**Background**

A regional plant protection service lends spraying equipment to village growers' groups. Their plots are small, terraced or soft after rain, so tractors damage the crop and knapsack sprayers put the operator in the mist. The service will tender for an agricultural spraying drone, carried to the field in a pickup and worked by one pilot and one helper. Its depots do the repairs, with ordinary hand tools.

**Goals**

- Carry 10 L (10 kg) of spray liquid.
- Fly for 10 minutes on one battery charge at full load.
- Deliver at least 2 L/min in total, over a swath of at least 3 m from 2 m above the crop.
- Spray on forward and backward passes without turning. With the tail 10 degrees down, no more than 0.5 L may stay in the tank.
- Fold and unfold without tools, with the propellers left on.
- Change batteries in the field without tools.
- Let a depot change any one arm with hex keys, leaving the rest of the airframe together.
- Give the pilot a forward view, and hold position by satellite.

**Constraints**

- Take-off mass below 25 kg, the limit of the service's operating permit.
- Folded: within 700 x 700 x 500 mm, the space in the pickup's load box.
- With rotors turning: within 1.8 m in length and width, to use the service's landing mats.
- Outdoor use in rain, dust and its own spray mist. It is rinsed after work but never immersed. Parts that touch the liquid must withstand common crop protection products.
- The pilot's radio link is at 2.4 GHz.
- 300 machines a year.

**Design reasoning**

**Ten kilos of liquid inside 1.8 m**

I start with mass. I budget 12 kg for the machine with its batteries, so it takes off at 22 kg and each rotor lifts 22 x 9.81 / 4 = 54 N in hover.

Six rotors could survive a motor failure. But with 190 mm between discs, six fit into 1.8 m only at about 0.47 m diameter, with 1.05 m² of disc, where four could have 0.8 m and 2.0 m². Four need less power and fewer arms to fold, so I take four, though a failed motor then brings the machine down. Whether the service will bear that risk is still to be asked. To limit it, the flight controller is set to start only with a fence round the plot and to keep inside it, and people must stay outside, at a distance to be worked out.

I stop at 610 mm propellers, because their blades, laid back along a folded arm, end about level with the fold. The discs total 1.17 m². Ideal hover power is 216 N x 8.7 m/s = 1.9 kW; at 62% overall efficiency that is 3 kW. Two 22.2 V, 12 Ah packs hold 533 Wh. In parallel they would send 34 A down each arm; in series, at 44.4 V, it is 17 A, and 3.6 mm leads are enough.

Each propeller sits directly on a 150 rpm/V outrunner, with no gearing. Hover needs about 1.6 N m at an estimated 4000 rpm, which is all the motor gives continuously. The controller's 38 A limit gives 38 x 0.064 = 2.4 N m, or about 1.5 times hover thrust. For the structure I take what 5600 rpm would produce: 54 x (5600/4000)² = 106 N per rotor.

**Arms that fold like a pinwheel**

Folding the arms down is the obvious choice, but it fails here. The rotor is 280 mm beyond the fold and its guard adds 53 mm, while the arm is only 330 mm above the ground. So the arms fold sideways through 134 degrees, all the same way round. The folds lie 290 mm from the centre in front and 350 mm behind, which puts the middle of the four rotors 20 mm aft. I centre the skids and tank bolts there too.

The arms are 30 x 27 mm carbon tube. Where the rear tube leaves its root liner, 106 N x 0.493 m = 52 N m on a section modulus of 912 mm³ gives 57 MPa. Even tripled at a screw hole, that is well under the roughly 400 MPa that woven carbon bears in compression.

The fold has two 7075 aluminium halves on a 5 mm dowel. A side latch would pull off-centre and let the joint work loose. I use a screwed sleeve round the whole joint, which draws the two butt faces together. The M36 x 1.5 thread is 9 mm long, so six turns free it. At its thinnest ring the sleeve sees 106 x 0.296 = 31 N m, or about 22 MPa, against a yield of 170 MPa for 6063-T6. The pull of tightening comes on top, and fatigue at the groove must be worked out with it. Disc springs brake an unlocked arm. The leads cross in round-mouthed bushes beside the pin, with two coils of slack in the outer tube.

**A flat box in the middle**

Each arm root sits in two milled clamps, 83 and 124 mm from the centre, between two plates 38 mm apart. The outer clamp takes 106 x (630 - 83) / 41 = 1.4 kN. Carbon laminate plates would be lighter; I choose laser-cut 6061, 3.04 mm below and 2.28 mm above. Together they weigh about 0.6 kg. Lift squeezes the top plate, so it must not get thin enough to buckle; its buckling load has yet to be calculated.

An M4 screw through the top plate enters each arm's spigot. It sets the rotor upright and stops the arm turning or sliding out. The clamp screws are reached through holes in the same plate, and the motor plugs pull up through its opening. So an arm comes out with both plates in place.

The canopy and lower tray are ABS formed over male tools, which suits 300 a year better than injection tools of that size. Their walls lean 3 degrees to release. Foam and rubber close the joints against spray.

**Tank, legs and packs**

The tank hangs between four 20 mm aluminium legs, on bolts that pass through them, so its weight goes up the legs into the bottom plate. Blow moulding needs a costly tool for 300 tanks. Rotational moulding in HDPE gives a closed, faceted body with 3 mm walls, and upright folds in its sides damp the slosh. It strays in size, so the tank bolts pass slots with 1.25 mm of float each way, and washers take up the width. Eighteen brass inserts are set hot into closed pockets; only the two necks pierce the wall.

The outlet is under the front. Behind it the floor rises 8 degrees, so the tank drains towards it until the tail is that far down. A steeper floor would take volume from the 10.1 L.

The packs lie on a plate over the tank. They slide in from the tail over an acetal ramp and drop behind it, and one strap holds them.

**Liquid and wiring**

A bought diaphragm pump (5 L/min, 3.5 bar) feeds a flow meter and 8 mm hoses to four nozzles. One hangs under each rotor, some 230 mm below the blades, so the downwash carries the spray. A boom would spread it more evenly but would have to fold as well. Screens in filler, outlet and tips keep grit from the nozzles.

The packs feed a heavy-copper board on the bottom plate. Pulling either battery plug cuts all power. Nothing opens the main supply in flight, because that would drop the aircraft. The camera sits on the nose, the two satellite antennas on masts beside the canopy, and the 2.4 GHz aerials behind the rear legs.

**Building and servicing it**

The bottom plate comes first, with clamps, tray and leg frames. The fitted tank is lifted in from below, then come the arms, top plate, canopy, hoses and propellers. To open the canopy, the left mast must be unscrewed first, because its antenna overhangs it.

**Against the brief**

- Payload 10 L: met only at the drawn size, 10.1 L up to the filler's mouth. A tank moulded 1% small every way holds 9.8 L, so the mould must gain about 0.25 L.
- Take-off mass below 25 kg: open until the first machine is weighed. The 22 kg budget may come out about 0.9 kg over. Of the changes below, the packs add 1.0 kg and the rest, mostly motors, an estimated 0.6 kg. That makes about 24.5 kg, only 2% inside the limit.
- Ten minutes at full load: missed once a reserve is kept. 533 Wh / 3 kW is 10.7 minutes to empty, but landing at 15% charge leaves 9.1, or 8.5 at 22.9 kg and 3.2 kW. It needs 16 Ah packs, about 63 mm longer, on a plate extended forward over the tank: at about 24.5 kg with the other changes, 0.85 x 710 Wh / 3.5 kW is 10.3 minutes. That leaves 3% on an estimated efficiency, so the hover power is to be measured. A flight that sprays its load at 2.4 L/min from the start needs only about 330 Wh for ten minutes, since power falls to about 1.6 kW with the tank empty.
- Flow of 2 L/min: met on paper, 4 x 0.6 = 2.4 L/min at 3 bar; the pump's flow at that pressure is to be tested.
- Swath of 3 m: to be tested over a crop.
- Residue at 10 degrees: to be tested; I estimate 0.25 L. At 15 degrees it could be 1.5 L.
- Forward and backward passes without turning: open. The nozzles spray either way, but a fast backward pass on a low tank will draw air, so the flight controller must be set to hold the tail within 10 degrees down.
- Rotors turning, 1.8 m: met, 1.55 x 1.41 m.
- Folded size, 700 x 700 x 500 mm: met, about 635 x 615 x 445 mm with blades on.
- Folding and battery change without tools: met.
- Arm change with hex keys: met, after the canopy is off.
- Forward view, satellite position and 2.4 GHz link: fitted; range to be tested.
- Rain, dust, mist and rinsing: to be tested. Besides HDPE, FKM and acetal, the wetted parts include nylon, PBT and polyurethane, so each product's label must be checked. Copper sprays pit aluminium, so the nozzles' rods and their sockets are stainless steel; the skids, still bare, must be anodised. Solvents swell polyurethane, so resistance to crop products is missed until the hoses are polyethylene, which is stiffer and must be tried for kinks at the folds and beside the pump, where they turn on about 25 mm.

These weak spots stay open. The outlet elbow has no guard, and a broken one spills pesticide. Terraces are seldom level, and legs 30 mm shorter would leave it only 20 mm above the ground. These leave 50 mm, and a higher stone can still break it, so it must get a guard. At 22 kg, loaded hover draws 68 A through battery plugs rated for 70 A continuous, but at 22.9 kg it is 72 A, and 76 A if the packs fall to 42 V with the tank still full. They must give way to plugs for over 3.5 kW / 42 V = 83 A. The motors have no continuous torque to spare at 22 kg, and lack 4% at 22.9 kg. Larger ones must have torque in hand at 24.5 kg and peak near 120 N, twice hover; the arms, clamps, plates and propellers must be recalculated for it, and the new plugs must bear 2^1.5 x 83 = 235 A in bursts. The longer packs must wait for both, since their weight loads plugs and motors further. Folded arms are held only by friction, so a 2.5 m hook-and-loop strap must be packed with each machine, to go round all four on the road.

Not yet in the model that follows, and all needed before its release:
- packs with their longer plate, plugs, motors
- roomier tank, elbow guard, anodised skids, road strap
- the flight controller's 10 degree limit on tail-down tilt
- hoses

design.py (build123d, millimetres) builds the pieces and their assembly, and ends with product, the parts list, where each made piece names the folder of its shop programs. Its other words: bodies: what moves as one, the first standing still; joins: how the copies of a body hold; joints: a tree, each at 0 in the pose drawn; stops: copies that meet at the end of a range; cables: drawn only; order: each copy with the way it comes from, and how far; show: about six seconds of the product at work; carries: the load of its use; yearly: how many are made in a year; spec: the ratings, loads, sizes and flows of such a product; drives: what moves each axis; tools: tool points with their payload; balances: it walks, flies, swims or balances. Part 1 of 4:

FILE: design.py
"""Folding four-rotor crop sprayer with a 10 litre tank. The nose points to -y."""
from functools import cache
from math import atan2, cos, degrees, radians, sin, tan

from build123d import *


# ---- Layout. Arms count front right, front left, rear left, rear right.
ARM_Z, ARM_ANGLE = 330, 42
FOLD_FRONT, FOLD_REAR, OUTER_ARM = 290, 350, 280  # centre to fold, fold to rotor
HEADINGS = (-ARM_ANGLE, ARM_ANGLE - 180, 180 - ARM_ANGLE, ARM_ANGLE)
FOLDS = (FOLD_FRONT, FOLD_FRONT, FOLD_REAR, FOLD_REAR)
SPINS = (1, -1, 1, -1)  # 1 turns anticlockwise from above
PROP_HEADINGS = (58, 129, 52, 112)
CORNERS = ("front right", "front left", "rear left", "rear right")
TUBE_D, TUBE_BORE, BOND = 30, 27, 0.1  # BOND: play of a bonded seat
THIN_SHEET, THICK_SHEET, LEAD_IN = 1.9, 3.04, 0.5
PITCH = {3: 0.5, 4: 0.7, 5: 0.8}
CLEAR = {3: 3.4, 4: 4.5, 5: 5.5}

# ---- Centre frame
SEAT_RADII, SEAT_T, SEAT_H, SEAT_HALF = (83, 124), 10, 38, 20
SEAT_EAR, SEAT_EAR_H, SEAT_SLIT, SEAT_PINCH, SEAT_SCREW = 30, 16, 2.6, 25, 16
ROOT_END, ROOT_SHOULDER = 77, SEAT_RADII[0] + SEAT_T / 2  # each arm ends in a spigot, and its shoulder stops on the inner seat
ROOT_PIN_HOLE, LINER_END, LINER_SCREW_AT, BUNG_AT, BUNG_T = 4.1, 137, 104, 87, 10
BOTTOM_T, TOP_T = THICK_SHEET, 2.28  # the lift of the arms squeezes the top plate, which must not buckle
DECK_Z = ARM_Z - SEAT_H / 2  # top of the bottom plate
BELLY_Z = DECK_Z - BOTTOM_T
BOTTOM_PLAN, TOP_PLAN, TOP_OPENING = (111.5, 121, 129.5), (110, 114, 130), (62, 70, 76)  # to side, nose and corner
LEAD_HOLE, LEAD_HOLE_D = (92, 24), 14
# The ways through each grommet, as (x, y, diameter). Left: pump's supply, flow meter, aerial, antenna. Right: pump's signal, status lamp, aerial, antenna
LEFT_WAYS, RIGHT_WAYS = ((0, 2.6, 6), (2.2, -3.4, 3), (4.8, -0.2, 1.4), (-2, -3.4, 2.5)), ((0, 3, 2.5), (4, 0.6, 1.4), (-3.6, 0, 1.4), (2, -3.4, 2.5))
BRACKET_Y, BRACKET_W, BRACKET_FOOT, BRACKET_SCREW_X, BRACKET_H, BRACKET_R = 36, 16, 101, 106, 18, 3.2
BOARD_PLAN, BOARD_T, BOARD_SCREW, STANDOFF_H = (56, 64, 70), 2, (30, 52), 8
SOCKET_AT, SOCKET_PITCH, SOCKET_HOLE = 48, 7.2, 4.5  # an XT60 socket stands upright before each arm, and its plug pulls up through the top plate's opening
SOCKET_SIZE, SOCKET_NOSE, MOTOR_PLUG_SIZE = (8.1, 15.5, 8), (6.1, 13.5, 7.7), (8.3, 15.8, 16)
AUX_AT, AUX_SIZE = ((-51, 0, 180), (12, -59, -90)), (20, 10, 5.2)  # XT30 plugs of the pump and the power module
INLET_Y, INLET_PITCH, INLET_HOLE = 54, 22, 4.6  # battery leads on the board
MAIN_AT, MAIN_SIZE, MAIN_EARS, MAIN_EARS_Y, MAIN_POLES = (24, 119), (28, 22, 13), 18.5, -6, 12  # AS150U battery plugs
CONTROLLER_SIZE, PAD_T = (48, 64, 16), 3
POWER_MODULE_AT, POWER_MODULE_SIZE = (19, -100), (32, 32, 14)
RECEIVER_AT, RECEIVER_SIZE = (-19, -98), (30, 36, 12)
COAX_D, COAX_PLUG, COAX_SEAT, COAX_PORT = 1.4, (3.5, 9), 3, (7, 4)  # MMCX plugs of the two aerials; across and up
SIGNAL_PLUG, SIGNAL_SEAT = (7, 3.4, 9), 4  # latching JST GH plugs, and how deep they go in
CONTROLLER_PORT_Z, CONTROLLER_SIDE_PORTS, CONTROLLER_END_PORT, MODULE_PORT = 10, (-18, -9, 9, 18), 12, (6, 8)
CAMERA_PLUG_AT, CAMERA_PLUG = (-34, -85), (7, 18)

# ---- Canopy and lower shell
RIM_Z, CANOPY_TOP, CANOPY_WALL, CANOPY_R, DRAFT = 301, 391, 2, 6, 3
SKIN, SHELL_SKIN = 0.3, 0.1  # the painted free sides of canopy and shell stand this much proud
CANOPY_PLAN = (120.5, 134, 138.5)  # at the rim
LANE_HALF, LANE_DEPTH = 47, 4
NOSE_CREST, NOSE_SLOPE, TAIL_CREST, TAIL_SLOPE = -80, 30, 62, 8
SIDE_CREST, SIDE_SLOPE, EAVE_Z, EAVE_SLOPE = 66, 15, 355, 34
ARM_NOTCH_W, ARM_NOTCH_UP = 32, 15.5  # the canopy lifts off over the arms
PLUG_NOTCH_W, PLUG_NOTCH_Z = MAIN_SIZE[0] + 1, DECK_Z + MAIN_SIZE[2] + 0.5  # each battery socket fills its notch
TAIL_TRIM_HALF, TAIL_TRIM_Y, TAIL_TRIM_Z = 82, 108, 306.5  # the rim is cut back where the packs pass
SEAL_Z, SEAL_T, SEAL_SQUEEZE = 307.5, 3, 0.7
CANOPY_SCREW_Z = 323
SHELL_PLAN, SHELL_WALL, SHELL_RIM_Z, SHELL_R, SHELL_CORNER = (115.3, 124.8, 133.3), 1.6, 326, 4, 12
SHELL_LEG_HOLE, SHELL_HEAD_HOLES, SHELL_LEAD_HOLE = 30, {3: 7, 4: 9}, 18
CAMERA_Z, CAMERA_SIZE, CAMERA_HUMP, CAMERA_LAMP = 318, (80, 28, 24), (40, 21, 17), 26
CAMERA_SCREW = (13, 14)  # across and up
LIP_W, LIP_REACH, LIP_DROP, LIP_T, LIP_BEND = 88, 20, 16, 1.52, 2  # the bracket behind the camera, and its lip under it
STATUS_AT, STATUS_TURN, STATUS_SIZE = 173, 55, (20, 13)  # the lamp on the rear right arm
FOOT_Y, FOOT_W, FOOT_PAD, FOOT_SCREW_X, FOOT_R = (-50, 6), 12, (86, 110), (91, 105), 3.5  # right and left
FOOT_DROP, FOOT_WEB, FOOT_POST, MAST_X, MAST_PIN, MAST_PIN_AT = 17, 8, 26, 129, (2, 10), 6
MAST_D, MAST_L, MAST_CRANK, MAST_BEND, MAST_BEND_R, MAST_LEG, MAST_TIP = 6, 106, 26, 45, 18, 16, 12
ANTENNA_D, ANTENNA_STEM, ANTENNA_SEAT = 52, 17, 12

# ---- Arm roots and folds; x runs outward along the arm
RING_AT, RING_D, RING_COLLAR, RING_T, RING_L, GRIP = 137, 47, 37, 3, 6, 0.9  # GRIP: what rubber is made under its tube
ROOT_AT, ROOT_D, ROOT_NOSE_D, ROOT_L, ROOT_FLOOR, ROOT_BORE = 146, 37, 35, 49, 4, 20
ROOT_GROOVES, ROOT_GROOVE = (9, 25), (2, 1.3)
ROOT_SCREWS = ((20, 0), (41, 0), (15, 45), (15, -45))  # along the socket, and round it from the top
ROOT_FLUTES, ROOT_FLUTE_D, ROOT_FLUTE_DEPTH = range(80, 281, 25), 9.525, 0.8
HEAD_D, FORK_HEAD, TONGUE_HEAD, SPIGOT_L, SPIGOT_BORE = 34, 26, 18, 35, 17
# The leads cross the fold in two round-mouthed bushes, set away from the pin so that they bend on three diameters or more
FOLD_WAY_Y, FOLD_WAY_D, FOLD_WAY_L, FOLD_BUSH_BORE = 3.5, 15, 18, 11
LOCK_THREAD, LOCK_PITCH, LOCK_THREAD_L = 36, 1.5, 9  # M36 x 1.5
PIN_D, PIN_L, PIN_OFFSET, KNUCKLE_R, TONGUE_T, HINGE_RELIEF, RELIEF_R = 5, 20, 10.5, 5, 10, 13, 1.6
FORK_REAM, TONGUE_REAM = PIN_D - 0.02, PIN_D + 0.07  # the pin is pressed into the fork, and the hard-anodised tongue turns on it
# Two disc springs on the pin press the tongue onto a shim: they brake the fold, and leave the tongue no play along the pin
HINGE_SHIM, HINGE_SPRING, HINGE_SPRING_FREE, HINGE_SPRING_FITTED = (5, 10, 0.5), (5.2, 10, 0.5), 0.75, 0.55  # DIN 988 and DIN 2093 A 10
FOLD_RANGE, STOP_END = 134, 16
SPIGOT_SCREW, SPIGOT_SCREW_SUNK = 19, 0.4
SLEEVE_D, SLEEVE_TAIL_D, SLEEVE_GRIP_END, SLEEVE_END, SLEEVE_TRAVEL = 41, 36, 19.5, 30, 55
TUBE_RING_CORD, TUBE_RING_GROOVE = 1.5, (32.4, 2)  # O-rings 30 x 1.5 on the outer tube
SLEEVE_RING_AT = 26  # one keeps the sleeve from shaking loose
FLUTES, FLUTE_R, FLUTE_DEPTH = 14, 3.5, 1
CLIP_AT, CLIP_W, CLIP_WALL, CLIP_DROP, CLIP_GAP, HOSE_D = (-70, 135), 9, 2, 24, 5, 8

# ---- Motor unit; the origin is where the rotor's axis crosses the tube's
BASE_D, BASE_BOTTOM, BASE_TOP, BASE_ROOF = 72, -18, 8, 4
BASE_POCKET, BASE_POCKET_R, LID_SCREW_R, MOTOR_PCD = 50, 10, 31, 30
NECK_R, NECK_END, TUBE_END, NECK_WALL_END, NECK_FLAT, NECK_FILLET = 18, -80, -46, -37.5, 9, 7
EAR_HALF, EAR_END, EAR_T, SPLIT, CAP_SCREWS, CAP_SCREW_Y, CLOCK_SCREW_X = 25, -58, 5, 0.6, (-75, -67), 21, -62
CAP_FLAT, CAP_TOP, CAP_GROOVE = 7, 18.5, (17.2, 8.2, 1)  # a groove along each flank: across, up, radius
COLLAR_END, COLLAR_BORE, SEAL_X, TUBE_LEAD_IN = -52, TUBE_D + 0.2, -49.5, 0.7  # the tube ends in a closed collar of the base, behind an O-ring
LEAD_WAY_Z, LEAD_WAY_D, PHASE_HOLE_X, PHASE_HOLE_D, LAMP_X, LAMP_PEG = -3, 13, 24, 11, -42.5, 5
LEAD_WAYS, LEAD_GROMMET_L = ((3.6, 2.4, -3.5), (3.6, -2.4, -3.5), (2, 0, 0.5), (1.4, 0, -7.3)), 9  # plus, minus, signal and lamp: diameter, y and z
PHASE_D, PHASE_SPREAD, PHASE_ANGLES = 2.5, 2.4, (330, 90, 210)
LEAD_GROMMET_D, PHASE_GROMMET_D = LEAD_WAY_D + 1, PHASE_HOLE_D + 0.8  # their holes squeeze them onto the leads
LID_T, DRAIN_D, DRAIN_Y = 3.42, 3, 28  # two drains let out whatever gets into the controller's room
LID_Z = BASE_BOTTOM - LID_T
BELL_D, BELL_H, SHAFT_D, BEARING, BEARING_Z = 70, 31, 8, (19, 6), (2, 19)
STATOR_D, STATOR_Z, STATOR_H, SLOTS, MAGNETS, MAGNET_T, AIR_GAP = 62, 8, 16, 24, 28, 2, 0.4
FOOT_VENTS, FOOT_VENT = 8, (14, 10, 2.5)  # in the rim of the motor's foot: deep, wide, high
GUARD_IN, GUARD_FOOT_R, GUARD_TOP_R, GUARD_TOP, GUARD_T = 27, 45, 53, 27, 4
GUARD_POSTS, GUARD_POST_W, GUARD_RAIL, GUARD_STRUT = (-60, -20, 20, 60), 4.5, 4, 2
HUB_PIVOT, HUB_W, HUB_BAR, HUB_H, HUB_BLOCK, HUB_EARS, HUB_SCREW = 24, 18, 6, 14, 29, (22, 35, 3), (6, 13)
BAR_WAIST, BAR_WAIST_R = 13, 45
BLADE_ROOT_T, BLADE_RANGE, BUSH_D, BLADE_WASHER_T = 6.4, 94, 8, 1
# Radius, leading edge, trailing edge, pitch angle, thickness of a 24 x 8 inch blade
BLADE_ROWS = [(37, 8.5, -8.5, 0, 6), (46, 11, -11, 9, 5.5), (60, 16, -16, 16, 5), (80, 20, -23, 18, 4.5), (102, 21, -28, 17, 4.2),
              (125, 21, -26, 15, 3.8), (170, 19, -21, 12, 3.2), (220, 16, -16, 10, 2.6), (270, 12, -11, 8, 2), (295, 10, -9, 7, 1.7), (302, 9, -8, 7, 1.4), (305, 6, -5.5, 7, 1)]
ROD_X, ROD_D, ROD_WALL, ROD_L, ROD_SEAT = -7, 12, 1.5, 102, 12
ROD_FLANGE, ROD_FLANGE_T, ROD_SOCKET_D, ROD_SOCKET_L, ROD_SCREW_R, ROD_GALLERY, ROD_PORT = 32, 3, 18, 29, 12.5, 7, 12
NIPPLE_SEAT, NIPPLE_SEAT_D = 7.8, 9  # a flat for the nipple's sealing ring
ROD_TOP = LID_Z - ROD_SOCKET_L + ROD_SEAT
ROD_PITCH, ROD_THREAD_L = 1, 15  # M12 x 1 for the nozzle, which is set in thread sealant
NOZZLE_L, NOZZLE_RIBS, VALVE_DROP, REDUCER_X, REDUCER_L, STUB_L = 29, 8, 10, -40, 18, 31

# ---- Landing gear
SKID_X, SKID_Z, GEAR_Y, SKID_L, SKID_D, SKID_WALL = 207.52, 13, 20, 496, 12, 1.5
FOAM_D, FOAM_L, FOAM_R, FOAM_BORE = 26, 100, 6, 11.5
LEG_D, LEG_WALL, LEG_LEAN, LEG_SPLAY, LEG_FOOT = 20, 1.5, 21, 9, 85.09
LEG_AXIS = (BELLY_Z - SKID_Z) / cos(radians(LEG_LEAN)) / cos(radians(LEG_SPLAY))
LEG_TILT = degrees(atan2((1 - (cos(radians(LEG_LEAN)) * cos(radians(LEG_SPLAY))) ** 2) ** 0.5, cos(radians(LEG_LEAN)) * cos(radians(LEG_SPLAY))))
LEG_SOCKET_D, LEG_SOCKET_HEAD, LEG_SOCKET_L, LEG_SOCKET_PCD, LEG_TOP_BOLT = 25, 16, 42, 14, 29
LEG_CLOCK = degrees(atan2(sin(radians(LEG_SPLAY)), tan(radians(LEG_LEAN))))  # a socket is turned so far on its leg, one way in front and the other behind
TEE_BIG, TEE_SMALL, TEE_RUN, TEE_BRANCH, TEE_SEAT, TEE_BOLT, TEE_GAP = 25, 18, 40, 40, 15, 30, 0.2
SKID_BOLT_Y, TEE_PAD = 15.5, 8
RAIL_UP, RAIL_BOSS, RAIL_BOSS_D = 189.53, 13.5, 15  # along the leg
TANK_SLOT = (6.5, 4.8)  # in leg and tee: each tank bolt floats 1.25 either way, for the 1% by which a moulded tank strays in length
RAIL_HALF = LEG_FOOT - RAIL_UP * sin(radians(LEG_SPLAY))
# The radio's two aerials hang behind the rear legs, out of the frame's shade and 20 or more clear of leg and tank
AERIAL_D, AERIAL_L, AERIAL_UP, AERIAL_OFF, AERIAL_SWING, AERIAL_GRIP = 8, 85, 260.53, 35, 12, 0.5

# ---- Tank and spray system
TANK_TOP, TANK_BOTTOM, TANK_FRONT, TANK_REAR, TANK_WALL, TANK_R = 234, 96, -214, 256, 3, 8
TANK_HALF, TANK_WAIST, TANK_KEEL, TANK_SUMP = 130, 168, 45, -108
TANK_BROW, TANK_CHIN = (-162, 181), (92, 156)  # the front slope's top y and bottom z; the front wall's half width and bottom z
TANK_RISE = 8
TANK_BILGE, TANK_TUCK, TANK_FLARE, TANK_TAIL = (110, 104), 15, 3, 120  # the floor's edge at the sump; the lower sides' lean, and their spread aft; the tail's half width
BAFFLE_X, BAFFLE_Y, BAFFLE_WAIST, BAFFLE_R, BAFFLE_FLARE, BAFFLE_DRAFT = 74, 42, 155, 5, 3, 1  # a deep fold in each side damps the slosh
INSERT_D, INSERT_L, INSERT_FLANGE, INSERT_FLANGE_T, INSERT_THREAD = 8, 12, 11, 2, 10.5  # blind brass inserts M4
INSERT_WAIST, POCKET_DEPTH = (6.4, 5, 3), INSERT_L + 1  # the waist's diameter, depth under the surface and width
NEAR_HOLE, WIDE_HOLE, WIDE_WASHER = 5.2, 6.6, (4.3, 12, 1.6)  # room for the scatter of the tank's pockets; those far apart take washers DIN 7349
TANK_GAP = RAIL_BOSS + WIDE_WASHER[2] + INSERT_FLANGE_T  # from the legs' plane; none, one or two washers on each insert take up the scatter of the tank's width
TRAY_HALF, TRAY_DEPTH, GROOVE_X, GROOVE_R, GROOVE_DEPTH, GROOVE_FRONT = 62, 3, 32, 10, 9, -122
SEAM_D, SEAM_H, SEAM_L = 3, 0.6, 100  # a fine bead along the middle of the tray
FILLER_Y, FILLER_BOSS, FILLER_SHELF, FILLER_D, FILLER_PITCH, FILLER_TOP, FILLER_MOUTH = -174, 74, 229, 58, 3, 247, 44  # the shelf is high enough for the whole batch to lie under the mouth
OUTLET_Y, OUTLET_D, OUTLET_PITCH, OUTLET_END, OUTLET_MOUTH = -92, 30, 2, 80, 18  # high enough to keep the elbow 50 above the ground
OUTLET_BOSS, OUTLET_SHELF, NECK_FLANGE_T = 44, 95, 2.5
# The necks are spin-welded in: thread, pitch, length, mouth, flange, spigot
FILLER_NECK = (FILLER_D, FILLER_PITCH, FILLER_TOP - FILLER_SHELF, FILLER_MOUTH, 63, 50)
OUTLET_NECK = (OUTLET_D, OUTLET_PITCH, OUTLET_SHELF - OUTLET_END, OUTLET_MOUTH, 34, 24)
FILLER_CAP, OUTLET_CAP = (66, 19, 3), (36, 19, 7)  # across, high, floor
GASKET_T, GASKET_SQUEEZE, VENT_D, RELIEF_HOLE, RELIEF_HOLE_AT = 2, 0.3, 5, 2, 5.2
STRAINER_L, STRAINER_LEDGE, STRAINER_FLANGE_T = 45, 2, 1.5  # a strainer hangs by its flange in the mouth of each neck
G14, G14_PITCH, G14_CORE = 13.16, 1.337, 11.8  # G1/4 port for the elbow
NOSE_INSERT = (16, 169)
PUMP_Y, PUMP_SCREW, PUMP_D, METER_Y, METER_SCREW = 205, (31, 25), 50, 45, 22  # the pump hangs under the tail, where the floor is highest
SIDE_TEE_AT = (140, 268)
PACK_SIZE, PACK_Y = (75, 190, 60), 82
# The packs slide in from the tail, over a ramp and between two guides, and drop between a padded stop and the ramp's sill; a strap behind the canopy holds them down
PACK_PLATE_HALF, PACK_PLATE_FRONT, PACK_PLATE_SCREW, PACK_PLATE_BEND = 96, -78, (87, 66), 2
GUIDE_X, GUIDE_L, GUIDE_H, GUIDE_RELIEF, PACK_STOP = 76.5, 104, 16, 3, (144, 26)
STRAP_Y, STRAP_W, STRAP_T = 78, 20, 1.2
MAT_SIZE, SLIDE_SIZE = (140, 20, 5), (146, 190, 0.5)
SILL_SIZE, SILL_FLAT, SILL_TIP, SILL_SCREW = (116, 40, 9), 14, 0.8, (12, 7)
TRAY_Z = TANK_TOP + INSERT_FLANGE_T + THIN_SHEET  # top of the battery plate
PACK_Z = TRAY_Z + SLIDE_SIZE[2]

UP = (Align.CENTER, Align.CENTER, Align.MIN)
DOWN = (Align.CENTER, Align.CENTER, Align.MAX)
X, Y, Z = Vector(1, 0, 0), Vector(0, 1, 0), Vector(0, 0, 1)
BOTH = (1, -1)


# ---- Features that many pieces share
def polar(radius, angle, z=0):
    return Vector(radius * cos(radians(angle)), radius * sin(radians(angle)), z)


def four(x, y):
    return [(x, -y), (-x, -y), (-x, y), (x, y)]


def point(place, *at):
    return (place * Pos(*at)).position


def way(place, along=Z):
    return point(place, along) - place.position


def facing(at, along):
    return Plane(at, z_dir=along).location


def peg(at, along, d, length, mode=Mode.ADD):
    with Locations(facing(at, along)):
        Cylinder(d / 2, length, align=UP, mode=mode)


def bore(at, along, d, length):
    peg(at, along, d, length, Mode.SUBTRACT)


def turned(outline, axis=Axis.Z, mode=Mode.ADD):
    """Revolves an outline of (diameter, place along the axis)."""
    with BuildSketch(Plane.XZ) as half:
        Polygon(*[(d / 2, s) if axis == Axis.Z else (s, d / 2) for d, s in outline], align=None)
    revolve(half.sketch, axis, mode=mode)


def slab(size, radius, at=(0, 0, 0), mode=Mode.ADD):
    with BuildSketch(Plane(at)) as plan:
        RectangleRounded(size[0], size[1], radius)
    extrude(plan.sketch, size[2], mode=mode)


def drilled(at, along, d, depth, **more):
    return dict(at=tuple(at), along=tuple(along), d=d, depth=depth, **more)


def tapped(at, along, m, depth, **more):
    return drilled(at, along, m - PITCH[m], depth + 3 * PITCH[m], tap=m, tap_depth=depth, **more)


def drill(holes):
    """Holes with their drill points, threads and countersinks."""
    for h in holes:
        with Locations(facing(h["at"], h["along"])):
            Cylinder(h.get("ream", h["d"]) / 2, h["depth"], align=UP, mode=Mode.SUBTRACT)
            with Locations((0, 0, h["depth"])):
                Cone(h["d"] / 2, 0, 0.3 * h["d"], align=UP, mode=Mode.SUBTRACT)
            if "tap" in h:
                Cylinder(h["tap"] / 2, h["tap_depth"], align=UP, mode=Mode.SUBTRACT)
            if "countersink" in h:
                Cone(h["countersink"] / 2, 0, h["countersink"] / 2, align=UP, mode=Mode.SUBTRACT)


def octagon(plan, radius, grow=0):
    """The body's plan: sides, nose and tail, and corners square to the arms."""
    side, nose, corner = (size + grow for size in plan)
    c, s = cos(radians(ARM_ANGLE)), sin(radians(ARM_ANGLE))
    half = [((corner - nose * s) / c, -nose), (side, (side * c - corner) / s), (side, (corner - side * c) / s), ((corner - nose * s) / c, nose)]
    with BuildSketch() as outline:
        Polygon(*half, *[(-x, -y) for x, y in half], align=None)
        fillet(outline.vertices(), radius)
    return outline.sketch


def facet(at, heading, rise):
    """A face through a point that looks toward a heading, and up by an angle."""
    return Vector(at), polar(cos(radians(rise)), heading, sin(radians(rise)))


def paired(facets):
    return [*facets, *[(Vector(-p.X, p.Y, p.Z), Vector(-n.X, n.Y, n.Z)) for p, n in facets]]


def faceted(facets, radius, inset=0):
    """The body that the facets enclose, with round edges; inset gives the room inside a wall."""
    core = Solid.make_box(900, 900, 900, Plane((-450, -450, -250)))
    for at, normal in facets:
        core = core.split(Plane(at - normal * radius, z_dir=normal), Keep.BOTTOM)
    return core.offset_3d([], radius - inset, kind=Kind.ARC)


# ---- Places
ARMS = [Pos(0, 0, ARM_Z) * Rot(0, 0, heading) for heading in HEADINGS]
HINGES = [arm * Pos(fold, 0, 0) for arm, fold in zip(ARMS, FOLDS)]
UNITS = [hinge * Pos(OUTER_ARM, 0, 0) for hinge in HINGES]
MOTORS = [unit * Pos(0, 0, BASE_TOP) for unit in UNITS]
ROTORS = [motor * Rot(0, 0, prop - heading) for motor, prop, heading in zip(MOTORS, PROP_HEADINGS, HEADINGS)]
HUBS = [rotor * Pos(0, 0, BELL_H) for rotor in ROTORS]
PIVOTS = [hub * Rot(0, 0, turn) * Pos(HUB_PIVOT, 0, 0) for hub in HUBS for turn in (0, 180)]
NOZZLES = [unit * Pos(ROD_X, 0, ROD_TOP - ROD_L) for unit in UNITS]
SEATS = [arm * Pos(radius, 0, 0) * Rot(0, 0, 180 * (spin > 0)) for arm, spin in zip(ARMS, SPINS) for radius in SEAT_RADII]
SIDES = [Pos(0, GEAR_Y, 0) * Rot(0, 0, turn) * Pos(SKID_X, 0, SKID_Z) * Rot(0, -LEG_LEAN, 0) for turn in (0, 180)]
FEET = [side * Rot(0, 0, turn) * Pos(0, LEG_FOOT, 0) for side in SIDES for turn in (0, 180)]
LEGS = [foot * Rot(LEG_SPLAY, 0, 0) for foot in FEET]
OUTBOARD = [way(side, X) for side in SIDES for _ in BOTH]
LEG_TOPS = [Plane(point(leg, 0, 0, LEG_AXIS), x_dir=(Z - way(leg) * way(leg).Z), z_dir=way(leg)).location for leg in LEGS]
RAIL_TEES = [Pos(point(leg, 0, 0, RAIL_UP) - foot.position) * foot for leg, foot in zip(LEGS, FEET)]
LEG_SOCKET_SCREWS = [Rot(0, LEG_TILT, 0) * Pos(polar(LEG_SOCKET_PCD / 2, angle)) for angle in (0, 120, 240)]
BRACKETS = [Rot(0, 0, turn) * Pos(0, y, DECK_Z) for turn in (0, 180) for y in (-BRACKET_Y, BRACKET_Y)]
CANOPY_SIDE = CANOPY_PLAN[0] - (CANOPY_SCREW_Z - RIM_Z) * tan(radians(DRAFT))
WALL_SCREWS = [bracket * Pos(CANOPY_SIDE, 0, CANOPY_SCREW_Z - DECK_Z) for bracket in BRACKETS]
WALL_NORMAL = Vector(cos(radians(DRAFT)), 0, sin(radians(DRAFT)))
CAMERA_SEAT = Pos(0, LANE_DEPTH - CANOPY_PLAN[1] + (CAMERA_Z - RIM_Z) * tan(radians(DRAFT)), CAMERA_Z) * Rot(90 - DRAFT, 0, 0) * Pos(0, 0, SKIN)
CAMERA = CAMERA_SEAT * Pos(0, 0, LIP_T)
FOOT_PLACES = [Pos(0, y, BELLY_Z) * Rot(0, 0, turn) for y, turn in zip(FOOT_Y, (0, 180))]
BOARD = Pos(0, 0, DECK_Z + STANDOFF_H)
BOARD_TOP = DECK_Z + STANDOFF_H + BOARD_T
KEEL = Pos(0, TANK_SUMP, TANK_BOTTOM) * Rot(TANK_RISE, 0, 0) * Rot(0, 180, 0)  # z points out of the tank's underside
PUMP = KEEL * Pos(0, PUMP_Y - TANK_SUMP, INSERT_FLANGE_T)
METER = KEEL * Pos(0, METER_Y - TANK_SUMP, INSERT_FLANGE_T) * Rot(0, 0, 180)  # the liquid runs forward through it
PLATE_SCREWS = [(x, PACK_Y + y) for x, y in four(*PACK_PLATE_SCREW)]
SILL = Pos(0, PACK_Y + PACK_SIZE[1] / 2 + 0.5, TANK_TOP - TRAY_DEPTH + INSERT_FLANGE_T)
INSERTS = [*[facing(tee.position - out * TANK_GAP, out) for tee, out in zip(RAIL_TEES, OUTBOARD)],
           *[Pos(x, y, TANK_TOP) for x, y in PLATE_SCREWS],
           *[PUMP * Pos(x, y, -INSERT_FLANGE_T) for x, y in four(*PUMP_SCREW)],
           *[METER * Pos(s * METER_SCREW, 0, -INSERT_FLANGE_T) for s in BOTH],
           *[SILL * Pos(s * SILL_SCREW[0], SILL_SCREW[1], -INSERT_FLANGE_T) for s in BOTH]]
NOSE_INSERTS = [facing((s * NOSE_INSERT[0], TANK_FRONT, NOSE_INSERT[1]), -Y) for s in BOTH]


# ---- Centre frame
SEAT_HOLES = [*[tapped((0, s * SEAT_SCREW, up * SEAT_H / 2), -up * Z, 4, 8.8) for up in BOTH for s in BOTH],
              drilled((0, SEAT_PINCH, SEAT_EAR_H / 2), -Z, CLEAR[4], SEAT_EAR_H / 2 - 1),
              tapped((0, SEAT_PINCH, -SEAT_EAR_H / 2), Z, 4, SEAT_EAR_H / 2)]
ROOT_PIN_TAP = tapped(Z * SEAT_H / 2, -Z, 4, (SEAT_H - TUBE_BORE) / 2 + 2)
ROOT_PINS = [tuple(seat.position)[:2] for seat in SEATS[::2]]
SEAT_SCREWS = [tuple(point(seat, 0, s * SEAT_SCREW, 0))[:2] for seat in SEATS for s in BOTH]
LEG_SCREWS = [tuple((top * screw).position)[:2] for top in LEG_TOPS for screw in LEG_SOCKET_SCREWS]
BRACKET_SCREWS = four(BRACKET_SCREW_X, BRACKET_Y)
MAIN_SCREWS = [(s * MAIN_AT[0] + t * MAIN_EARS, MAIN_AT[1] + MAIN_EARS_Y) for s in BOTH for t in BOTH]
FOOT_SCREWS = [tuple(point(foot, x, 0, 0))[:2] for foot in FOOT_PLACES for x in FOOT_SCREW_X]
LEAD_HOLES = [(s * LEAD_HOLE[0], LEAD_HOLE[1]) for s in BOTH]
DECK_SCREWS = [*four(*BOARD_SCREW), *MAIN_SCREWS]
KEY_HOLES = [tuple(point(seat, 0, SEAT_PINCH, 0))[:2] for seat in SEATS]  # a key reaches the pinch screws with the top plate in place


def slit_clamp(d, holes):  # stands between the two plates
    with BuildPart() as seat:
        with BuildSketch(Plane.YZ) as outline:
            RectangleRounded(2 * SEAT_HALF, SEAT_H, 1)
            with Locations((SEAT_EAR / 2, 0)):
                Rectangle(SEAT_EAR, SEAT_EAR_H)
            fillet(outline.vertices().filter_by(lambda v: abs(v.X - SEAT_HALF) < 0.01 and abs(v.Y) < SEAT_EAR_H), 1.5)
            Circle(d / 2, mode=Mode.SUBTRACT)
            with Locations((SEAT_EAR, 0)):
                Rectangle(2 * SEAT_EAR, SEAT_SLIT, mode=Mode.SUBTRACT)
        extrude(amount=SEAT_T / 2, both=True)
        for s in BOTH:
            turned([(0, s * SEAT_T / 2), (d + 2 * LEAD_IN, s * SEAT_T / 2), (d, s * (SEAT_T / 2 - LEAD_IN)), (0, s * (SEAT_T / 2 - LEAD_IN))], Axis.X, Mode.SUBTRACT)
        drill(holes)
    return seat.part


@cache
def make_arm_seat():
    return slit_clamp(TUBE_D, SEAT_HOLES)


@cache
def make_inner_seat():  # a screw from above enters the arm's spigot: it sets the rotor upright, and keeps the arm from turning or sliding out
    return slit_clamp(TUBE_BORE, [*SEAT_HOLES, ROOT_PIN_TAP])


@cache
def make_bottom_plate():
    with BuildPart() as plate:
        extrude(octagon(BOTTOM_PLAN, 9), BOTTOM_T)
        for places, d in ((DECK_SCREWS + BRACKET_SCREWS + FOOT_SCREWS, CLEAR[3]), (SEAT_SCREWS + LEG_SCREWS, CLEAR[4]), (LEAD_HOLES, LEAD_HOLE_D)):
            with Locations(*places):
                Cylinder(d / 2, BOTTOM_T, align=UP, mode=Mode.SUBTRACT)
    return plate.part


@cache
def make_top_plate():
    with BuildPart() as plate:
        extrude(octagon(TOP_PLAN, 9), TOP_T)
        extrude(octagon(TOP_OPENING, 12), TOP_T, mode=Mode.SUBTRACT)
        with Locations(*SEAT_SCREWS, *ROOT_PINS, *KEY_HOLES):
            Cylinder(CLEAR[4] / 2, TOP_T, align=UP, mode=Mode.SUBTRACT)
    return plate.part


BRACKET_WALL = Vector(CANOPY_SIDE, 0, CANOPY_SCREW_Z - DECK_Z) - WALL_NORMAL * CANOPY_WALL
BRACKET_HEEL = BRACKET_WALL.X + BRACKET_WALL.Z * tan(radians(DRAFT))
BRACKET_HOLES = [tapped((BRACKET_SCREW_X, 0, 0), Z, 3, 4), tapped(BRACKET_WALL, -WALL_NORMAL, 3, 4)]


@cache
def make_shell_bracket():
    with BuildPart() as bracket:
        with BuildSketch(Plane.XZ):
            with BuildLine() as back:
                FilletPolyline((BRACKET_FOOT, 0), (BRACKET_HEEL, 0), tuple(polar(BRACKET_H, 90 + DRAFT) + X * BRACKET_HEEL)[:2], radius=BRACKET_R + THICK_SHEET)
                offset(back.line, THICK_SHEET, side=Side.LEFT)
            make_face()
        extrude(amount=BRACKET_W / 2, both=True)
        drill(BRACKET_HOLES)
    return bracket.part


def socket_pins(at, heading, size, pitch):
    """The two pins of a lying socket, 2 from its back."""
    return [point(Pos(at) * Rot(0, 0, heading), 2 - size[0] / 2, s * pitch / 2, 0) for s in BOTH]


MOTOR_PINS = [[point(Rot(0, 0, heading), SOCKET_AT, -s * SOCKET_PITCH / 2, 0) for s in BOTH] for heading in HEADINGS]  # XT60
AUX_PINS = [socket_pins(Vector(x, y), heading, AUX_SIZE, 5) for x, y, heading in AUX_AT]  # XT30


@cache
def make_power_board():  # varnished on both sides against spray
    with BuildPart() as board:
        extrude(octagon(BOARD_PLAN, 4), BOARD_T)
        for places, d in ((four(*BOARD_SCREW), 3.2), ([(s * INLET_PITCH / 2, INLET_Y) for s in BOTH], INLET_HOLE), (sum(MOTOR_PINS, []), SOCKET_HOLE), (sum(AUX_PINS, []), 1.9)):
            with Locations(*places):
                Cylinder(d / 2, BOARD_T, align=UP, mode=Mode.SUBTRACT)
    return board.part


# ---- Canopy and lower shell
@cache
def canopy_form(inset):
    """Two raised shoulders with a sunk lane between them, solid, and running on below the rim."""
    side, nose, corner = CANOPY_PLAN
    skirt = facet((0, 0, RIM_Z - 30), 0, -90)
    spine = [facet((0, -nose, RIM_Z), -90, DRAFT), facet((0, NOSE_CREST, CANOPY_TOP), -90, 90 - NOSE_SLOPE), facet((0, 0, CANOPY_TOP), 0, 90),
             facet((0, TAIL_CREST, CANOPY_TOP), 90, 90 - TAIL_SLOPE), facet((0, nose, RIM_Z), 90, DRAFT)]
    shoulder = faceted([skirt, *spine, facet((LANE_HALF - 2, 0, RIM_Z), 180, DRAFT), facet((side, 0, RIM_Z), 0, DRAFT),
                        *[facet(polar(corner, s * ARM_ANGLE, RIM_Z), s * ARM_ANGLE, DRAFT) for s in BOTH],
                        facet((SIDE_CREST, 0, CANOPY_TOP), 0, 90 - SIDE_SLOPE),
                        facet(polar(corner - 3, -ARM_ANGLE, EAVE_Z), -ARM_ANGLE, 90 - EAVE_SLOPE)], CANOPY_R, inset)
    lane = faceted([skirt, *[(at - normal * LANE_DEPTH, normal) for at, normal in spine], *paired([facet((LANE_HALF + 15, 0, 0), 0, 0)])], CANOPY_R, inset)
    with BuildPart() as form:
        add([lane, shoulder, shoulder.mirror(Plane.YZ)])
    return form.part


CAMERA_HOLES = [(s * CAMERA_SCREW[0], CAMERA_SCREW[1], CLEAR[3] if s else CAMERA_PLUG[0] + 1) for s in (-1, 0, 1)]  # two screws, and the lead with its plug
CANOPY_HOLES = [*[drilled(point(at, WALL_NORMAL), -way(at, WALL_NORMAL), CLEAR[3], 5) for at in WALL_SCREWS],
                *[drilled(point(CAMERA_SEAT, x, y, 1), -way(CAMERA_SEAT), d, 5) for x, y, d in CAMERA_HOLES]]


@cache
def make_canopy():
    with BuildPart() as canopy:
        add(canopy_form(0))
        add(canopy_form(CANOPY_WALL), mode=Mode.SUBTRACT)
        split(bisect_by=Plane.XY.offset(RIM_Z))
        with Locations(*[arm * Pos(CANOPY_PLAN[2], 0, ARM_NOTCH_UP) for arm in ARMS]):
            Box(20, ARM_NOTCH_W, 60, align=DOWN, mode=Mode.SUBTRACT)
        with Locations(*[(s * MAIN_AT[0], CANOPY_PLAN[1], PLUG_NOTCH_Z) for s in BOTH]):
            Box(PLUG_NOTCH_W, 30, 60, align=DOWN, mode=Mode.SUBTRACT)
        with Locations((0, CANOPY_PLAN[1], TAIL_TRIM_Z)):
            Box(2 * TAIL_TRIM_HALF, 2 * (CANOPY_PLAN[1] - TAIL_TRIM_Y), 60, align=DOWN, mode=Mode.SUBTRACT)
        drill(CANOPY_HOLES)
    return canopy.part


LIP_BEND_OUT, LIP_HEEL = LIP_BEND + LIP_T, LIP_BEND - LIP_DROP


def camera_bracket_back():
    hump, top = CAMERA_HUMP[0] / 2, CAMERA_HUMP[1] + 3
    with BuildSketch() as back:
        Polygon(*[(s * x, y) for s in BOTH for x, y in ((LIP_W / 2, LIP_HEEL), (LIP_W / 2, 0), (hump, top))[::s]], align=None)
        fillet(back.vertices().filter_by(lambda v: v.Y > LIP_HEEL + 1), 6)
        for x, y, d in CAMERA_HOLES:
            with Locations((x, y)):
                Circle(d / 2, mode=Mode.SUBTRACT)
    return back.sketch


@cache
def make_camera_bracket():  # z points forward, y up
    with BuildPart() as bracket:
        extrude(camera_bracket_back(), LIP_T)
        with BuildSketch(Plane.YZ) as lip:
            with Locations((LIP_HEEL, LIP_BEND_OUT)):
                Circle(LIP_BEND_OUT)
                Circle(LIP_BEND, mode=Mode.SUBTRACT)
                Rectangle(LIP_BEND_OUT, LIP_BEND_OUT, align=Align.MAX, mode=Mode.INTERSECT)
            with Locations((-LIP_DROP, LIP_BEND_OUT)):
                Rectangle(LIP_T, LIP_REACH - LIP_BEND_OUT, align=(Align.MAX, Align.MIN))
        extrude(lip.sketch, LIP_W / 2, both=True)
    return bracket.part


@cache
def shell_form(inset):
    floor, height = BELLY_Z - SHELL_WALL + inset, SHELL_RIM_Z - BELLY_Z + 10
    with BuildPart() as form:
        extrude(Pos(0, 0, floor) * octagon(SHELL_PLAN, SHELL_CORNER - inset, -inset), height + inset, taper=-DRAFT)
        fillet(form.faces().sort_by(Axis.Z)[0].edges(), SHELL_R - inset)
    return form.part


SHELL_HOLES = [(DECK_SCREWS, SHELL_HEAD_HOLES[3]), (SEAT_SCREWS, SHELL_HEAD_HOLES[4]), (BRACKET_SCREWS, CLEAR[3]), (LEAD_HOLES, SHELL_LEAD_HOLE), ([tuple(top.position)[:2] for top in LEG_TOPS], SHELL_LEG_HOLE)]
SHELL_NOTCH_Z, SHELL_BRACKET_NOTCH = DECK_Z - 0.5, BRACKET_W + 2
SHELL_FOOT_HOLES, SHELL_FOOT_HOLE, SHELL_FOOT_R = [point(foot, sum(FOOT_PAD) / 2, 0, 0) for foot in FOOT_PLACES], (FOOT_PAD[1] - FOOT_PAD[0] + 2, FOOT_W + 2), 2.5


@cache
def make_lower_shell():  # a tray inside the canopy's skirt
    with BuildPart() as shell:
        add(shell_form(0))
        add(shell_form(SHELL_WALL), mode=Mode.SUBTRACT)
        split(bisect_by=Plane.XY.offset(SHELL_RIM_Z), keep=Keep.BOTTOM)
        with Locations(*[arm * Pos(SHELL_PLAN[2], 0, -ARM_NOTCH_UP) for arm in ARMS]):
            Box(12, ARM_NOTCH_W, 40, align=UP, mode=Mode.SUBTRACT)
        with Locations(*[(x, y, SHELL_NOTCH_Z) for x, y in four(SHELL_PLAN[0], BRACKET_Y)]):
            Box(12, SHELL_BRACKET_NOTCH, 40, align=UP, mode=Mode.SUBTRACT)
        with Locations(*[(s * MAIN_AT[0], SHELL_PLAN[1], SHELL_NOTCH_Z) for s in BOTH]):
            Box(PLUG_NOTCH_W, 12, 40, align=UP, mode=Mode.SUBTRACT)
        for at in SHELL_FOOT_HOLES:
            slab((*SHELL_FOOT_HOLE, 6), SHELL_FOOT_R, at - Z * 3, Mode.SUBTRACT)
        for places, d in SHELL_HOLES:
            with Locations(*[(x, y, BELLY_Z) for x, y in places]):
                Cylinder(d / 2, 6, mode=Mode.SUBTRACT)
    return shell.part


@cache
def make_canopy_seal():  # a foam ring round the lower shell, which the canopy's skirt squeezes
    with BuildPart() as seal:
        skirt = section(canopy_form(CANOPY_WALL - SEAL_SQUEEZE), Plane.XY.offset(SEAL_Z + SEAL_T / 2))
        extrude(Pos(0, 0, -SEAL_Z - SEAL_T / 2) * skirt, SEAL_T, dir=Z)
        extrude(octagon(SHELL_PLAN, SHELL_CORNER, -SEAL_SQUEEZE), SEAL_T, mode=Mode.SUBTRACT)
    return seal.part


def mast_pin_hole(x, z, across):
    return drilled((x, across / 2, z), -Y, MAST_PIN[0], across + 1)


MAST_FOOT = FOOT_POST - MAST_LEG
MAST_SCREW = Vector(MAST_X + FOOT_W / 2, 0, MAST_FOOT + MAST_PIN_AT)
FOOT_HOLES = [*[tapped((x, 0, 0), -Z, 3, 7) for x in FOOT_SCREW_X], drilled((MAST_X, 0, FOOT_POST), -Z, MAST_D + BOND, MAST_LEG, countersink=MAST_D + 2 * LEAD_IN),
              drilled(MAST_SCREW, -X, CLEAR[3], FOOT_W / 2 - 1)]


@cache
def make_antenna_foot():  # screwed under the bottom plate, it reaches round the canopy's rim, so the compass doesn't hang on the canopy
    (heel, pad), inner, outer, web = FOOT_PAD, MAST_X - FOOT_W / 2, MAST_X + FOOT_W / 2, FOOT_WEB - FOOT_DROP
    with BuildPart() as foot:
        with BuildSketch(Plane.XZ) as side:
            Polygon((heel, 0), (heel, -FOOT_DROP), (outer, -FOOT_DROP), (outer, FOOT_POST), (inner, FOOT_POST), (inner, web), (pad, web), (pad, 0), align=None)
            fillet(side.vertices().filter_by(lambda v: v.Y < -1), FOOT_R)
        extrude(amount=FOOT_W / 2, both=True)
        drill(FOOT_HOLES)
    return foot.part


# A mast plugs into its foot, where one screw from outside clamps it and sets the heading of its compass; a pin holds the dome to that heading
# The left dome overhangs the canopy, so its mast is unplugged first, and hangs by its lead
MAST_TAP = tapped((MAST_D / 2, 0, MAST_PIN_AT), -X, 3, MAST_D + 1)
STRAIGHT_MAST_HOLES = [MAST_TAP, mast_pin_hole(0, MAST_L - MAST_PIN_AT, MAST_D)]


@cache
def make_straight_mast():
    with BuildPart() as mast:
        Cylinder(MAST_D / 2, MAST_L, align=UP)
        drill(STRAIGHT_MAST_HOLES)
    return mast.part


MAST_TANGENT = MAST_BEND_R * tan(radians(MAST_BEND / 2))
MAST_KNEE = MAST_LEG + MAST_TANGENT
MAST_ELBOW = MAST_KNEE + MAST_CRANK / tan(radians(MAST_BEND))
MAST_TOP = MAST_ELBOW + MAST_TANGENT + MAST_TIP
CRANKED_MAST_HOLES = [MAST_TAP, mast_pin_hole(MAST_CRANK, MAST_TOP - MAST_PIN_AT, MAST_D)]


@cache
def make_cranked_mast():
    with BuildPart() as mast:
        with BuildLine(Plane.XZ):
            FilletPolyline((0, 0), (0, MAST_KNEE), (MAST_CRANK, MAST_ELBOW), (MAST_CRANK, MAST_TOP), radius=MAST_BEND_R)
        with BuildSketch():
            Circle(MAST_D / 2)
        sweep()
        drill(CRANKED_MAST_HOLES)
    return mast.part


# ---- Arms
RING_OUTLINE = [(TUBE_D - GRIP, -2), (RING_D, -2), (RING_D, RING_T - 1), (RING_D - 2, RING_T), (RING_COLLAR + 1, RING_T + 0.5), (RING_COLLAR - 1, RING_L), (TUBE_D - GRIP, RING_L)]
RING_BACK = Plane.XY.rotated((0, -DRAFT, 0))


@cache
def make_root_ring():  # its back leans with the canopy's wall, and shuts the notch
    with BuildPart() as ring:
        turned(RING_OUTLINE)
        split(bisect_by=RING_BACK)
    return ring.part


def round_arm(x, angle, d):
    """A place on a round face of the arm, by its angle from the top; z points outward."""
    return Rot(angle, 0, 0) * Pos(x, 0, d / 2)


SPIGOT_D = TUBE_BORE - BOND
ROOT_START, ROOT_STEP = ROOT_END - ROOT_AT, ROOT_SHOULDER - ROOT_AT
ROOT_STUB = [(SPIGOT_D - 1.4, ROOT_START), (SPIGOT_D, ROOT_START + 0.7), (SPIGOT_D, ROOT_STEP), (TUBE_D - 0.65, ROOT_STEP), (TUBE_D - 0.05, ROOT_STEP + 0.5), (TUBE_D - 0.05, 0), (ROOT_D - 1, 0), (ROOT_D, 0.5)]
ROOT_BODY = [(ROOT_D, ROOT_GROOVES[1]), (ROOT_NOSE_D, ROOT_GROOVES[1]), (ROOT_NOSE_D, ROOT_L - 0.6), (ROOT_NOSE_D - 1.2, ROOT_L)]
ROOT_SEAT = [(TUBE_D + BOND + 1, ROOT_L), (TUBE_D + BOND, ROOT_L - 0.5), (TUBE_D + BOND, ROOT_FLOOR), (ROOT_BORE, ROOT_FLOOR)]
ROOT_SCREW_PLACES = [round_arm(x, angle, ROOT_D if x < ROOT_GROOVES[1] else ROOT_NOSE_D) for x, angle in ROOT_SCREWS]
ROOT_FLUTE_AXES = [round_arm(ROOT_GROOVES[0] + 1, angle, ROOT_D - 2 * ROOT_FLUTE_DEPTH + ROOT_FLUTE_D).position for angle in ROOT_FLUTES]


def root_pin_hole(x):
    return drilled((x, 0, SPIGOT_D / 2), -Z, ROOT_PIN_HOLE, 5)


ROOT_HOLES = [*[tapped(at.position, -way(at), 3, 5) for at in ROOT_SCREW_PLACES], root_pin_hole(SEAT_RADII[0] - ROOT_AT)]


@cache
def make_root_socket():
    with BuildPart() as socket:
        turned([*ROOT_STUB, *ROOT_BODY, *ROOT_SEAT, (ROOT_BORE, ROOT_START)], Axis.X)
        width, depth = ROOT_GROOVE
        for x in ROOT_GROOVES:
            turned([(ROOT_D - 2 * depth, x), (ROOT_D + 2, x), (ROOT_D + 2, x + width), (ROOT_D - 2 * depth, x + width)], Axis.X, Mode.SUBTRACT)
        for at in ROOT_FLUTE_AXES:
            bore(at, X, ROOT_FLUTE_D, ROOT_L)
        drill(ROOT_HOLES)
    return socket.part


def spigot_screw(x):
    """Where the countersunk screw sits that pins a tube to the spigot in it."""
    return Pos(x, 0, TUBE_D / 2 - SPIGOT_SCREW_SUNK)

FORK_SCREW, TONGUE_SCREW, LINER_SCREW = spigot_screw(-FORK_HEAD - SPIGOT_SCREW), spigot_screw(TONGUE_HEAD + SPIGOT_SCREW), spigot_screw(LINER_SCREW_AT)


def carbon_tube(start, end, sunk, plain, lead_in=0):
    """A roll-wrapped tube along x, as its supplier cuts and drills it."""
    with BuildPart() as tube:
        turned([(TUBE_BORE, start), (TUBE_D, start), (TUBE_D, end), (TUBE_BORE, end)], Axis.X)
        if lead_in:
            chamfer(tube.faces().sort_by(Axis.X)[-1].outer_wire().edges(), lead_in)
        drill([*[drilled(point(at, Z), -way(at), CLEAR[3], 4, countersink=8.72) for at in sunk], *[drilled(at.position, -way(at), 3.2, 3) for at in plain]])
    return tube.part


@cache
def make_front_tube():
    return carbon_tube(ROOT_AT + ROOT_FLOOR - FOLD_FRONT, -FORK_HEAD, [FORK_SCREW], [round_arm(ROOT_AT + x - FOLD_FRONT, angle, TUBE_D) for x, angle in ROOT_SCREWS])


@cache
def make_rear_tube():
    return carbon_tube(ROOT_SHOULDER - FOLD_REAR, -FORK_HEAD, [FORK_SCREW, Pos(-FOLD_REAR, 0, 0) * LINER_SCREW], [])


@cache
def make_outer_tube():
    return carbon_tube(TONGUE_HEAD, OUTER_ARM + TUBE_END, [TONGUE_SCREW], [round_arm(OUTER_ARM + CLOCK_SCREW_X, 0, TUBE_D)], TUBE_LEAD_IN)


RELIEF_Y = -PIN_OFFSET + KNUCKLE_R + 0.3  # both halves are cut back to here, so that they can fold
BUTT_ARC = 110  # the butt face's rim, either way from the side opposite the pin
STOP_ANGLE = (180 - FOLD_RANGE) / 2  # folded, the halves meet on two flats, which lie inside the sleeve's lands
STOP_FLAT = [(x, -PIN_OFFSET - x * tan(radians(STOP_ANGLE))) for x in (KNUCKLE_R / tan(radians(STOP_ANGLE)), STOP_END)]
FORK_END, TONGUE_END = -FORK_HEAD - SPIGOT_L, TONGUE_HEAD + SPIGOT_L
FORK_SPIGOT = [(SPIGOT_D - 1.4, FORK_END), (SPIGOT_D, FORK_END + 0.7), (SPIGOT_D, -FORK_HEAD), (LOCK_THREAD - 2, -FORK_HEAD), (LOCK_THREAD, 1 - FORK_HEAD)]
FORK_OUTSIDE = [(HEAD_D, KNUCKLE_R), (HEAD_D, LOCK_THREAD_L - FORK_HEAD), (LOCK_THREAD, LOCK_THREAD_L - 1 - FORK_HEAD)]
TONGUE_SPIGOT = [(SPIGOT_D - 1.4, TONGUE_END), (SPIGOT_D, TONGUE_END - 0.7), (SPIGOT_D, TONGUE_HEAD), (HEAD_D - 0.6, TONGUE_HEAD), (HEAD_D, TONGUE_HEAD - 0.3)]
HOLLOW_END = FOLD_WAY_L - 1
HOLLOW_TIP = HOLLOW_END - 0.3 * SPIGOT_BORE
FORK_LUGS = [(TONGUE_T / 2 + 2 * HINGE_SPRING_FITTED, PIN_L / 2), (-PIN_L / 2, -TONGUE_T / 2 - HINGE_SHIM[2])]
TONGUE_LUGS = [(-TONGUE_T / 2, TONGUE_T / 2)]


def spigot_hole(screw):
    sunk = TUBE_D / 2 - SPIGOT_SCREW_SUNK - SPIGOT_D / 2
    return tapped(point(screw, -Z * sunk), -way(screw), 3, 6.5, countersink=round(6.72 - 2 * sunk, 2))


LINER_OUTSIDE = [(SPIGOT_D - 1.4, ROOT_END), (SPIGOT_D, ROOT_END + 0.7), (SPIGOT_D, LINER_END - 0.7), (SPIGOT_D - 1.4, LINER_END)]
LINER_MOUTH = [(SPIGOT_D - 3, LINER_END), (ROOT_BORE, LINER_END - 7)]
LINER_HOLES = [root_pin_hole(SEAT_RADII[0]), spigot_hole(LINER_SCREW)]


@cache
def make_root_liner():  # bonded into a rear tube: it bears the clamp of the outer seat, and its end is the arm's spigot
    with BuildPart() as liner:
        turned([*LINER_OUTSIDE, *LINER_MOUTH, (ROOT_BORE, ROOT_END)], Axis.X)
        drill(LINER_HOLES)
    return liner.part


ARM_LEADS = ((3.6, 2, -1), (3.6, -2, -1), (2, 0, 3))  # plus, minus and signal: diameter, y and z
BUNG_SPREAD = 2
BUNG_HOLES = [drilled((-BUNG_SPREAD * z, BUNG_SPREAD * y, BUNG_T), -Z, d, BUNG_T + 1) for d, y, z in ARM_LEADS]


@cache
def make_root_bung():  # foam, which shuts the arm's bore round its leads
    with BuildPart() as bung:
        Cylinder(ROOT_BORE / 2 + 0.5, BUNG_T, align=UP)
        drill(BUNG_HOLES)
    return bung.part


def knuckle(side, lugs, ream):
    """Cuts the butt face with its lead-in, the lugs, the stop and the leads' way on a hinge half that lies toward side along x."""
    with BuildSketch(Plane.XY) as waste:
        with Locations((-side * KNUCKLE_R, 0)):
            Rectangle(2 * KNUCKLE_R, 2 * HEAD_D)
        Polygon(*[(side * x, y) for x, y in ((0, STOP_FLAT[0][1]), *STOP_FLAT, (0, -HEAD_D))][::-side], align=None)
        with Locations((0, -PIN_OFFSET)):
            Circle(KNUCKLE_R, mode=Mode.SUBTRACT)
    extrude(waste.sketch, HEAD_D, both=True, mode=Mode.SUBTRACT)
    edges = [-HEAD_D, *sorted(z for lug in lugs for z in lug), HEAD_D]
    with BuildSketch(Plane.XZ.offset(-RELIEF_Y)) as gaps:
        for low, high in zip(edges[::2], edges[1::2]):
            with Locations((0, (low + high) / 2)):
                RectangleRounded(2 * HINGE_RELIEF, high - low, RELIEF_R)
    extrude(gaps.sketch, HEAD_D, mode=Mode.SUBTRACT)
    with BuildSketch(Plane.XY.rotated((-BUTT_ARC, 0, 0))) as lead_in:
        Polygon(*[(side * x, HEAD_D / 2 + y) for x, y in ((0, -LEAD_IN), (2 * LEAD_IN, LEAD_IN), (0, LEAD_IN))], align=None)
    revolve(lead_in.sketch, Axis.X, 2 * BUTT_ARC, mode=Mode.SUBTRACT)
    bore((0, -PIN_OFFSET, -HEAD_D), Z, ream, 2 * HEAD_D)
    bore((0, FOLD_WAY_Y, 0), side * X, FOLD_WAY_D, FOLD_WAY_L)


@cache
def make_hinge_fork():
    with BuildPart() as fork:
        turned([*FORK_SPIGOT, *FORK_OUTSIDE[::-1], (0, KNUCKLE_R), (0, -HOLLOW_TIP), (SPIGOT_BORE, -HOLLOW_END), (SPIGOT_BORE, FORK_END)], Axis.X)
        knuckle(-1, FORK_LUGS, FORK_REAM)
        drill([spigot_hole(FORK_SCREW)])
    return fork.part


@cache
def make_hinge_tongue():
    with BuildPart() as tongue:
        turned([*TONGUE_SPIGOT, (HEAD_D, -KNUCKLE_R), (0, -KNUCKLE_R), (0, HOLLOW_TIP), (SPIGOT_BORE, HOLLOW_END), (SPIGOT_BORE, TONGUE_END)], Axis.X)
        knuckle(1, TONGUE_LUGS, TONGUE_REAM)
        drill([spigot_hole(TONGUE_SCREW)])
    return tongue.part


# The sleeve locks the arm by drawing the butt faces together with its lip; its bore, as wide as the thread's core, only covers the heads
SLEEVE_BORE, SLEEVE_LIP, SLEEVE_LEAD_IN = HEAD_D + 0.4, TUBE_D + 0.6, 2
SLEEVE_RELIEF = (LOCK_THREAD + 0.4, LOCK_THREAD_L + 1 - FORK_HEAD, 4)  # diameter, start, width
SLEEVE_NOSE = [(SLEEVE_D - 2.4, -FORK_HEAD), (SLEEVE_D, 2.5 - FORK_HEAD)]
SLEEVE_TAIL = [(SLEEVE_TAIL_D - 1.6, SLEEVE_END), (SLEEVE_TAIL_D, SLEEVE_END - 0.8), (SLEEVE_TAIL_D, SLEEVE_GRIP_END), (SLEEVE_D - 2.4, SLEEVE_GRIP_END), (SLEEVE_D, SLEEVE_GRIP_END - 2.5)]


def sleeve_section():
    with BuildSketch() as section:
        Circle(SLEEVE_D / 2)
        with PolarLocations(SLEEVE_D / 2 - FLUTE_DEPTH + FLUTE_R, FLUTES):
            Circle(FLUTE_R, mode=Mode.SUBTRACT)
    return section.sketch


@cache
def make_lock_sleeve():  # its thread and its lip are greased
    relief_d, relief_x, relief_w = SLEEVE_RELIEF
    with BuildPart() as sleeve:
        turned([*SLEEVE_NOSE, *SLEEVE_TAIL[::-1], (SLEEVE_LIP, SLEEVE_END), (SLEEVE_LIP, TONGUE_HEAD), (SLEEVE_BORE, TONGUE_HEAD), (SLEEVE_BORE, relief_x + relief_w + SLEEVE_LEAD_IN),
                (relief_d, relief_x + relief_w), (relief_d, relief_x), (LOCK_THREAD, relief_x), (LOCK_THREAD, -FORK_HEAD)], Axis.X)
        bore((SLEEVE_RING_AT - TUBE_RING_GROOVE[1] / 2, 0, 0), X, *TUBE_RING_GROOVE)
        with BuildSketch(Plane.YZ):
            with PolarLocations(SLEEVE_D / 2 - FLUTE_DEPTH + FLUTE_R, FLUTES):
                Circle(FLUTE_R)
        extrude(amount=SLEEVE_END, both=True, mode=Mode.SUBTRACT)
    return sleeve.part


def band_clip(band, eye, drop, web):
    """A closed elastic band round a tube, with an eye on a web toward -y."""
    taper = CLIP_W / 2 * tan(radians(1))
    rings = [(half * Pos(0, y, 0), d) for half in (Location(), Rot(0, 180, 0)) for y, d in ((0, band), (-drop, eye))]
    with BuildPart() as clip:
        for at, d in rings:
            with Locations(at):
                Cone(d / 2 + CLIP_WALL, d / 2 + CLIP_WALL - taper, CLIP_W / 2, align=UP)
        with BuildSketch():
            Rectangle(web, drop, align=(Align.CENTER, Align.MAX))
        extrude(amount=CLIP_W / 2, both=True, taper=1)
        for at, d in rings:
            with Locations(at):
                Cone(d / 2, d / 2 + taper, CLIP_W / 2, align=UP, mode=Mode.SUBTRACT)
    return clip.part


@cache
def make_hose_clip():  # the hose snaps into its eye from below
    with BuildPart() as clip:
        add(band_clip(TUBE_D - GRIP, HOSE_D + 0.6, CLIP_DROP, 3 * CLIP_WALL))
        with BuildSketch():
            with Locations((0, -CLIP_DROP - 5)):
                Rectangle(CLIP_GAP, 10)
        extrude(amount=CLIP_W / 2, both=True, taper=-1, mode=Mode.SUBTRACT)
    return clip.part


@cache
def make_aerial_clip():  # it grips leg and aerial, and gives way to a knock
    return band_clip(LEG_D - GRIP, AERIAL_D - AERIAL_GRIP, AERIAL_OFF, 1.5 * CLIP_WALL)


# ---- Motor units
LID_SCREWS = [polar(LID_SCREW_R, angle) for angle in (45, -45, 135, -135)]  # the first two carry the guard
MOTOR_SCREWS = [polar(MOTOR_PCD / 2, angle) for angle in (45, 135, 225, 315)]
EAR_SCREWS = [Vector(x, s * CAP_SCREW_Y, 0) for x in CAP_SCREWS for s in BOTH]
ROD_SCREWS = [polar(ROD_SCREW_R, angle) for angle in (0, 120, 240)]
MOTOR_HOLES = [drilled(at + Z * (BASE_TOP - BASE_ROOF), Z, CLEAR[4], BASE_ROOF + 0.5) for at in MOTOR_SCREWS]
LID_TAPS = [tapped(at + Z * BASE_BOTTOM, Z, 3, 7.5) for at in LID_SCREWS]
EAR_TAPS = [tapped(at - Z * SPLIT, -Z, 3, 11) for at in EAR_SCREWS]
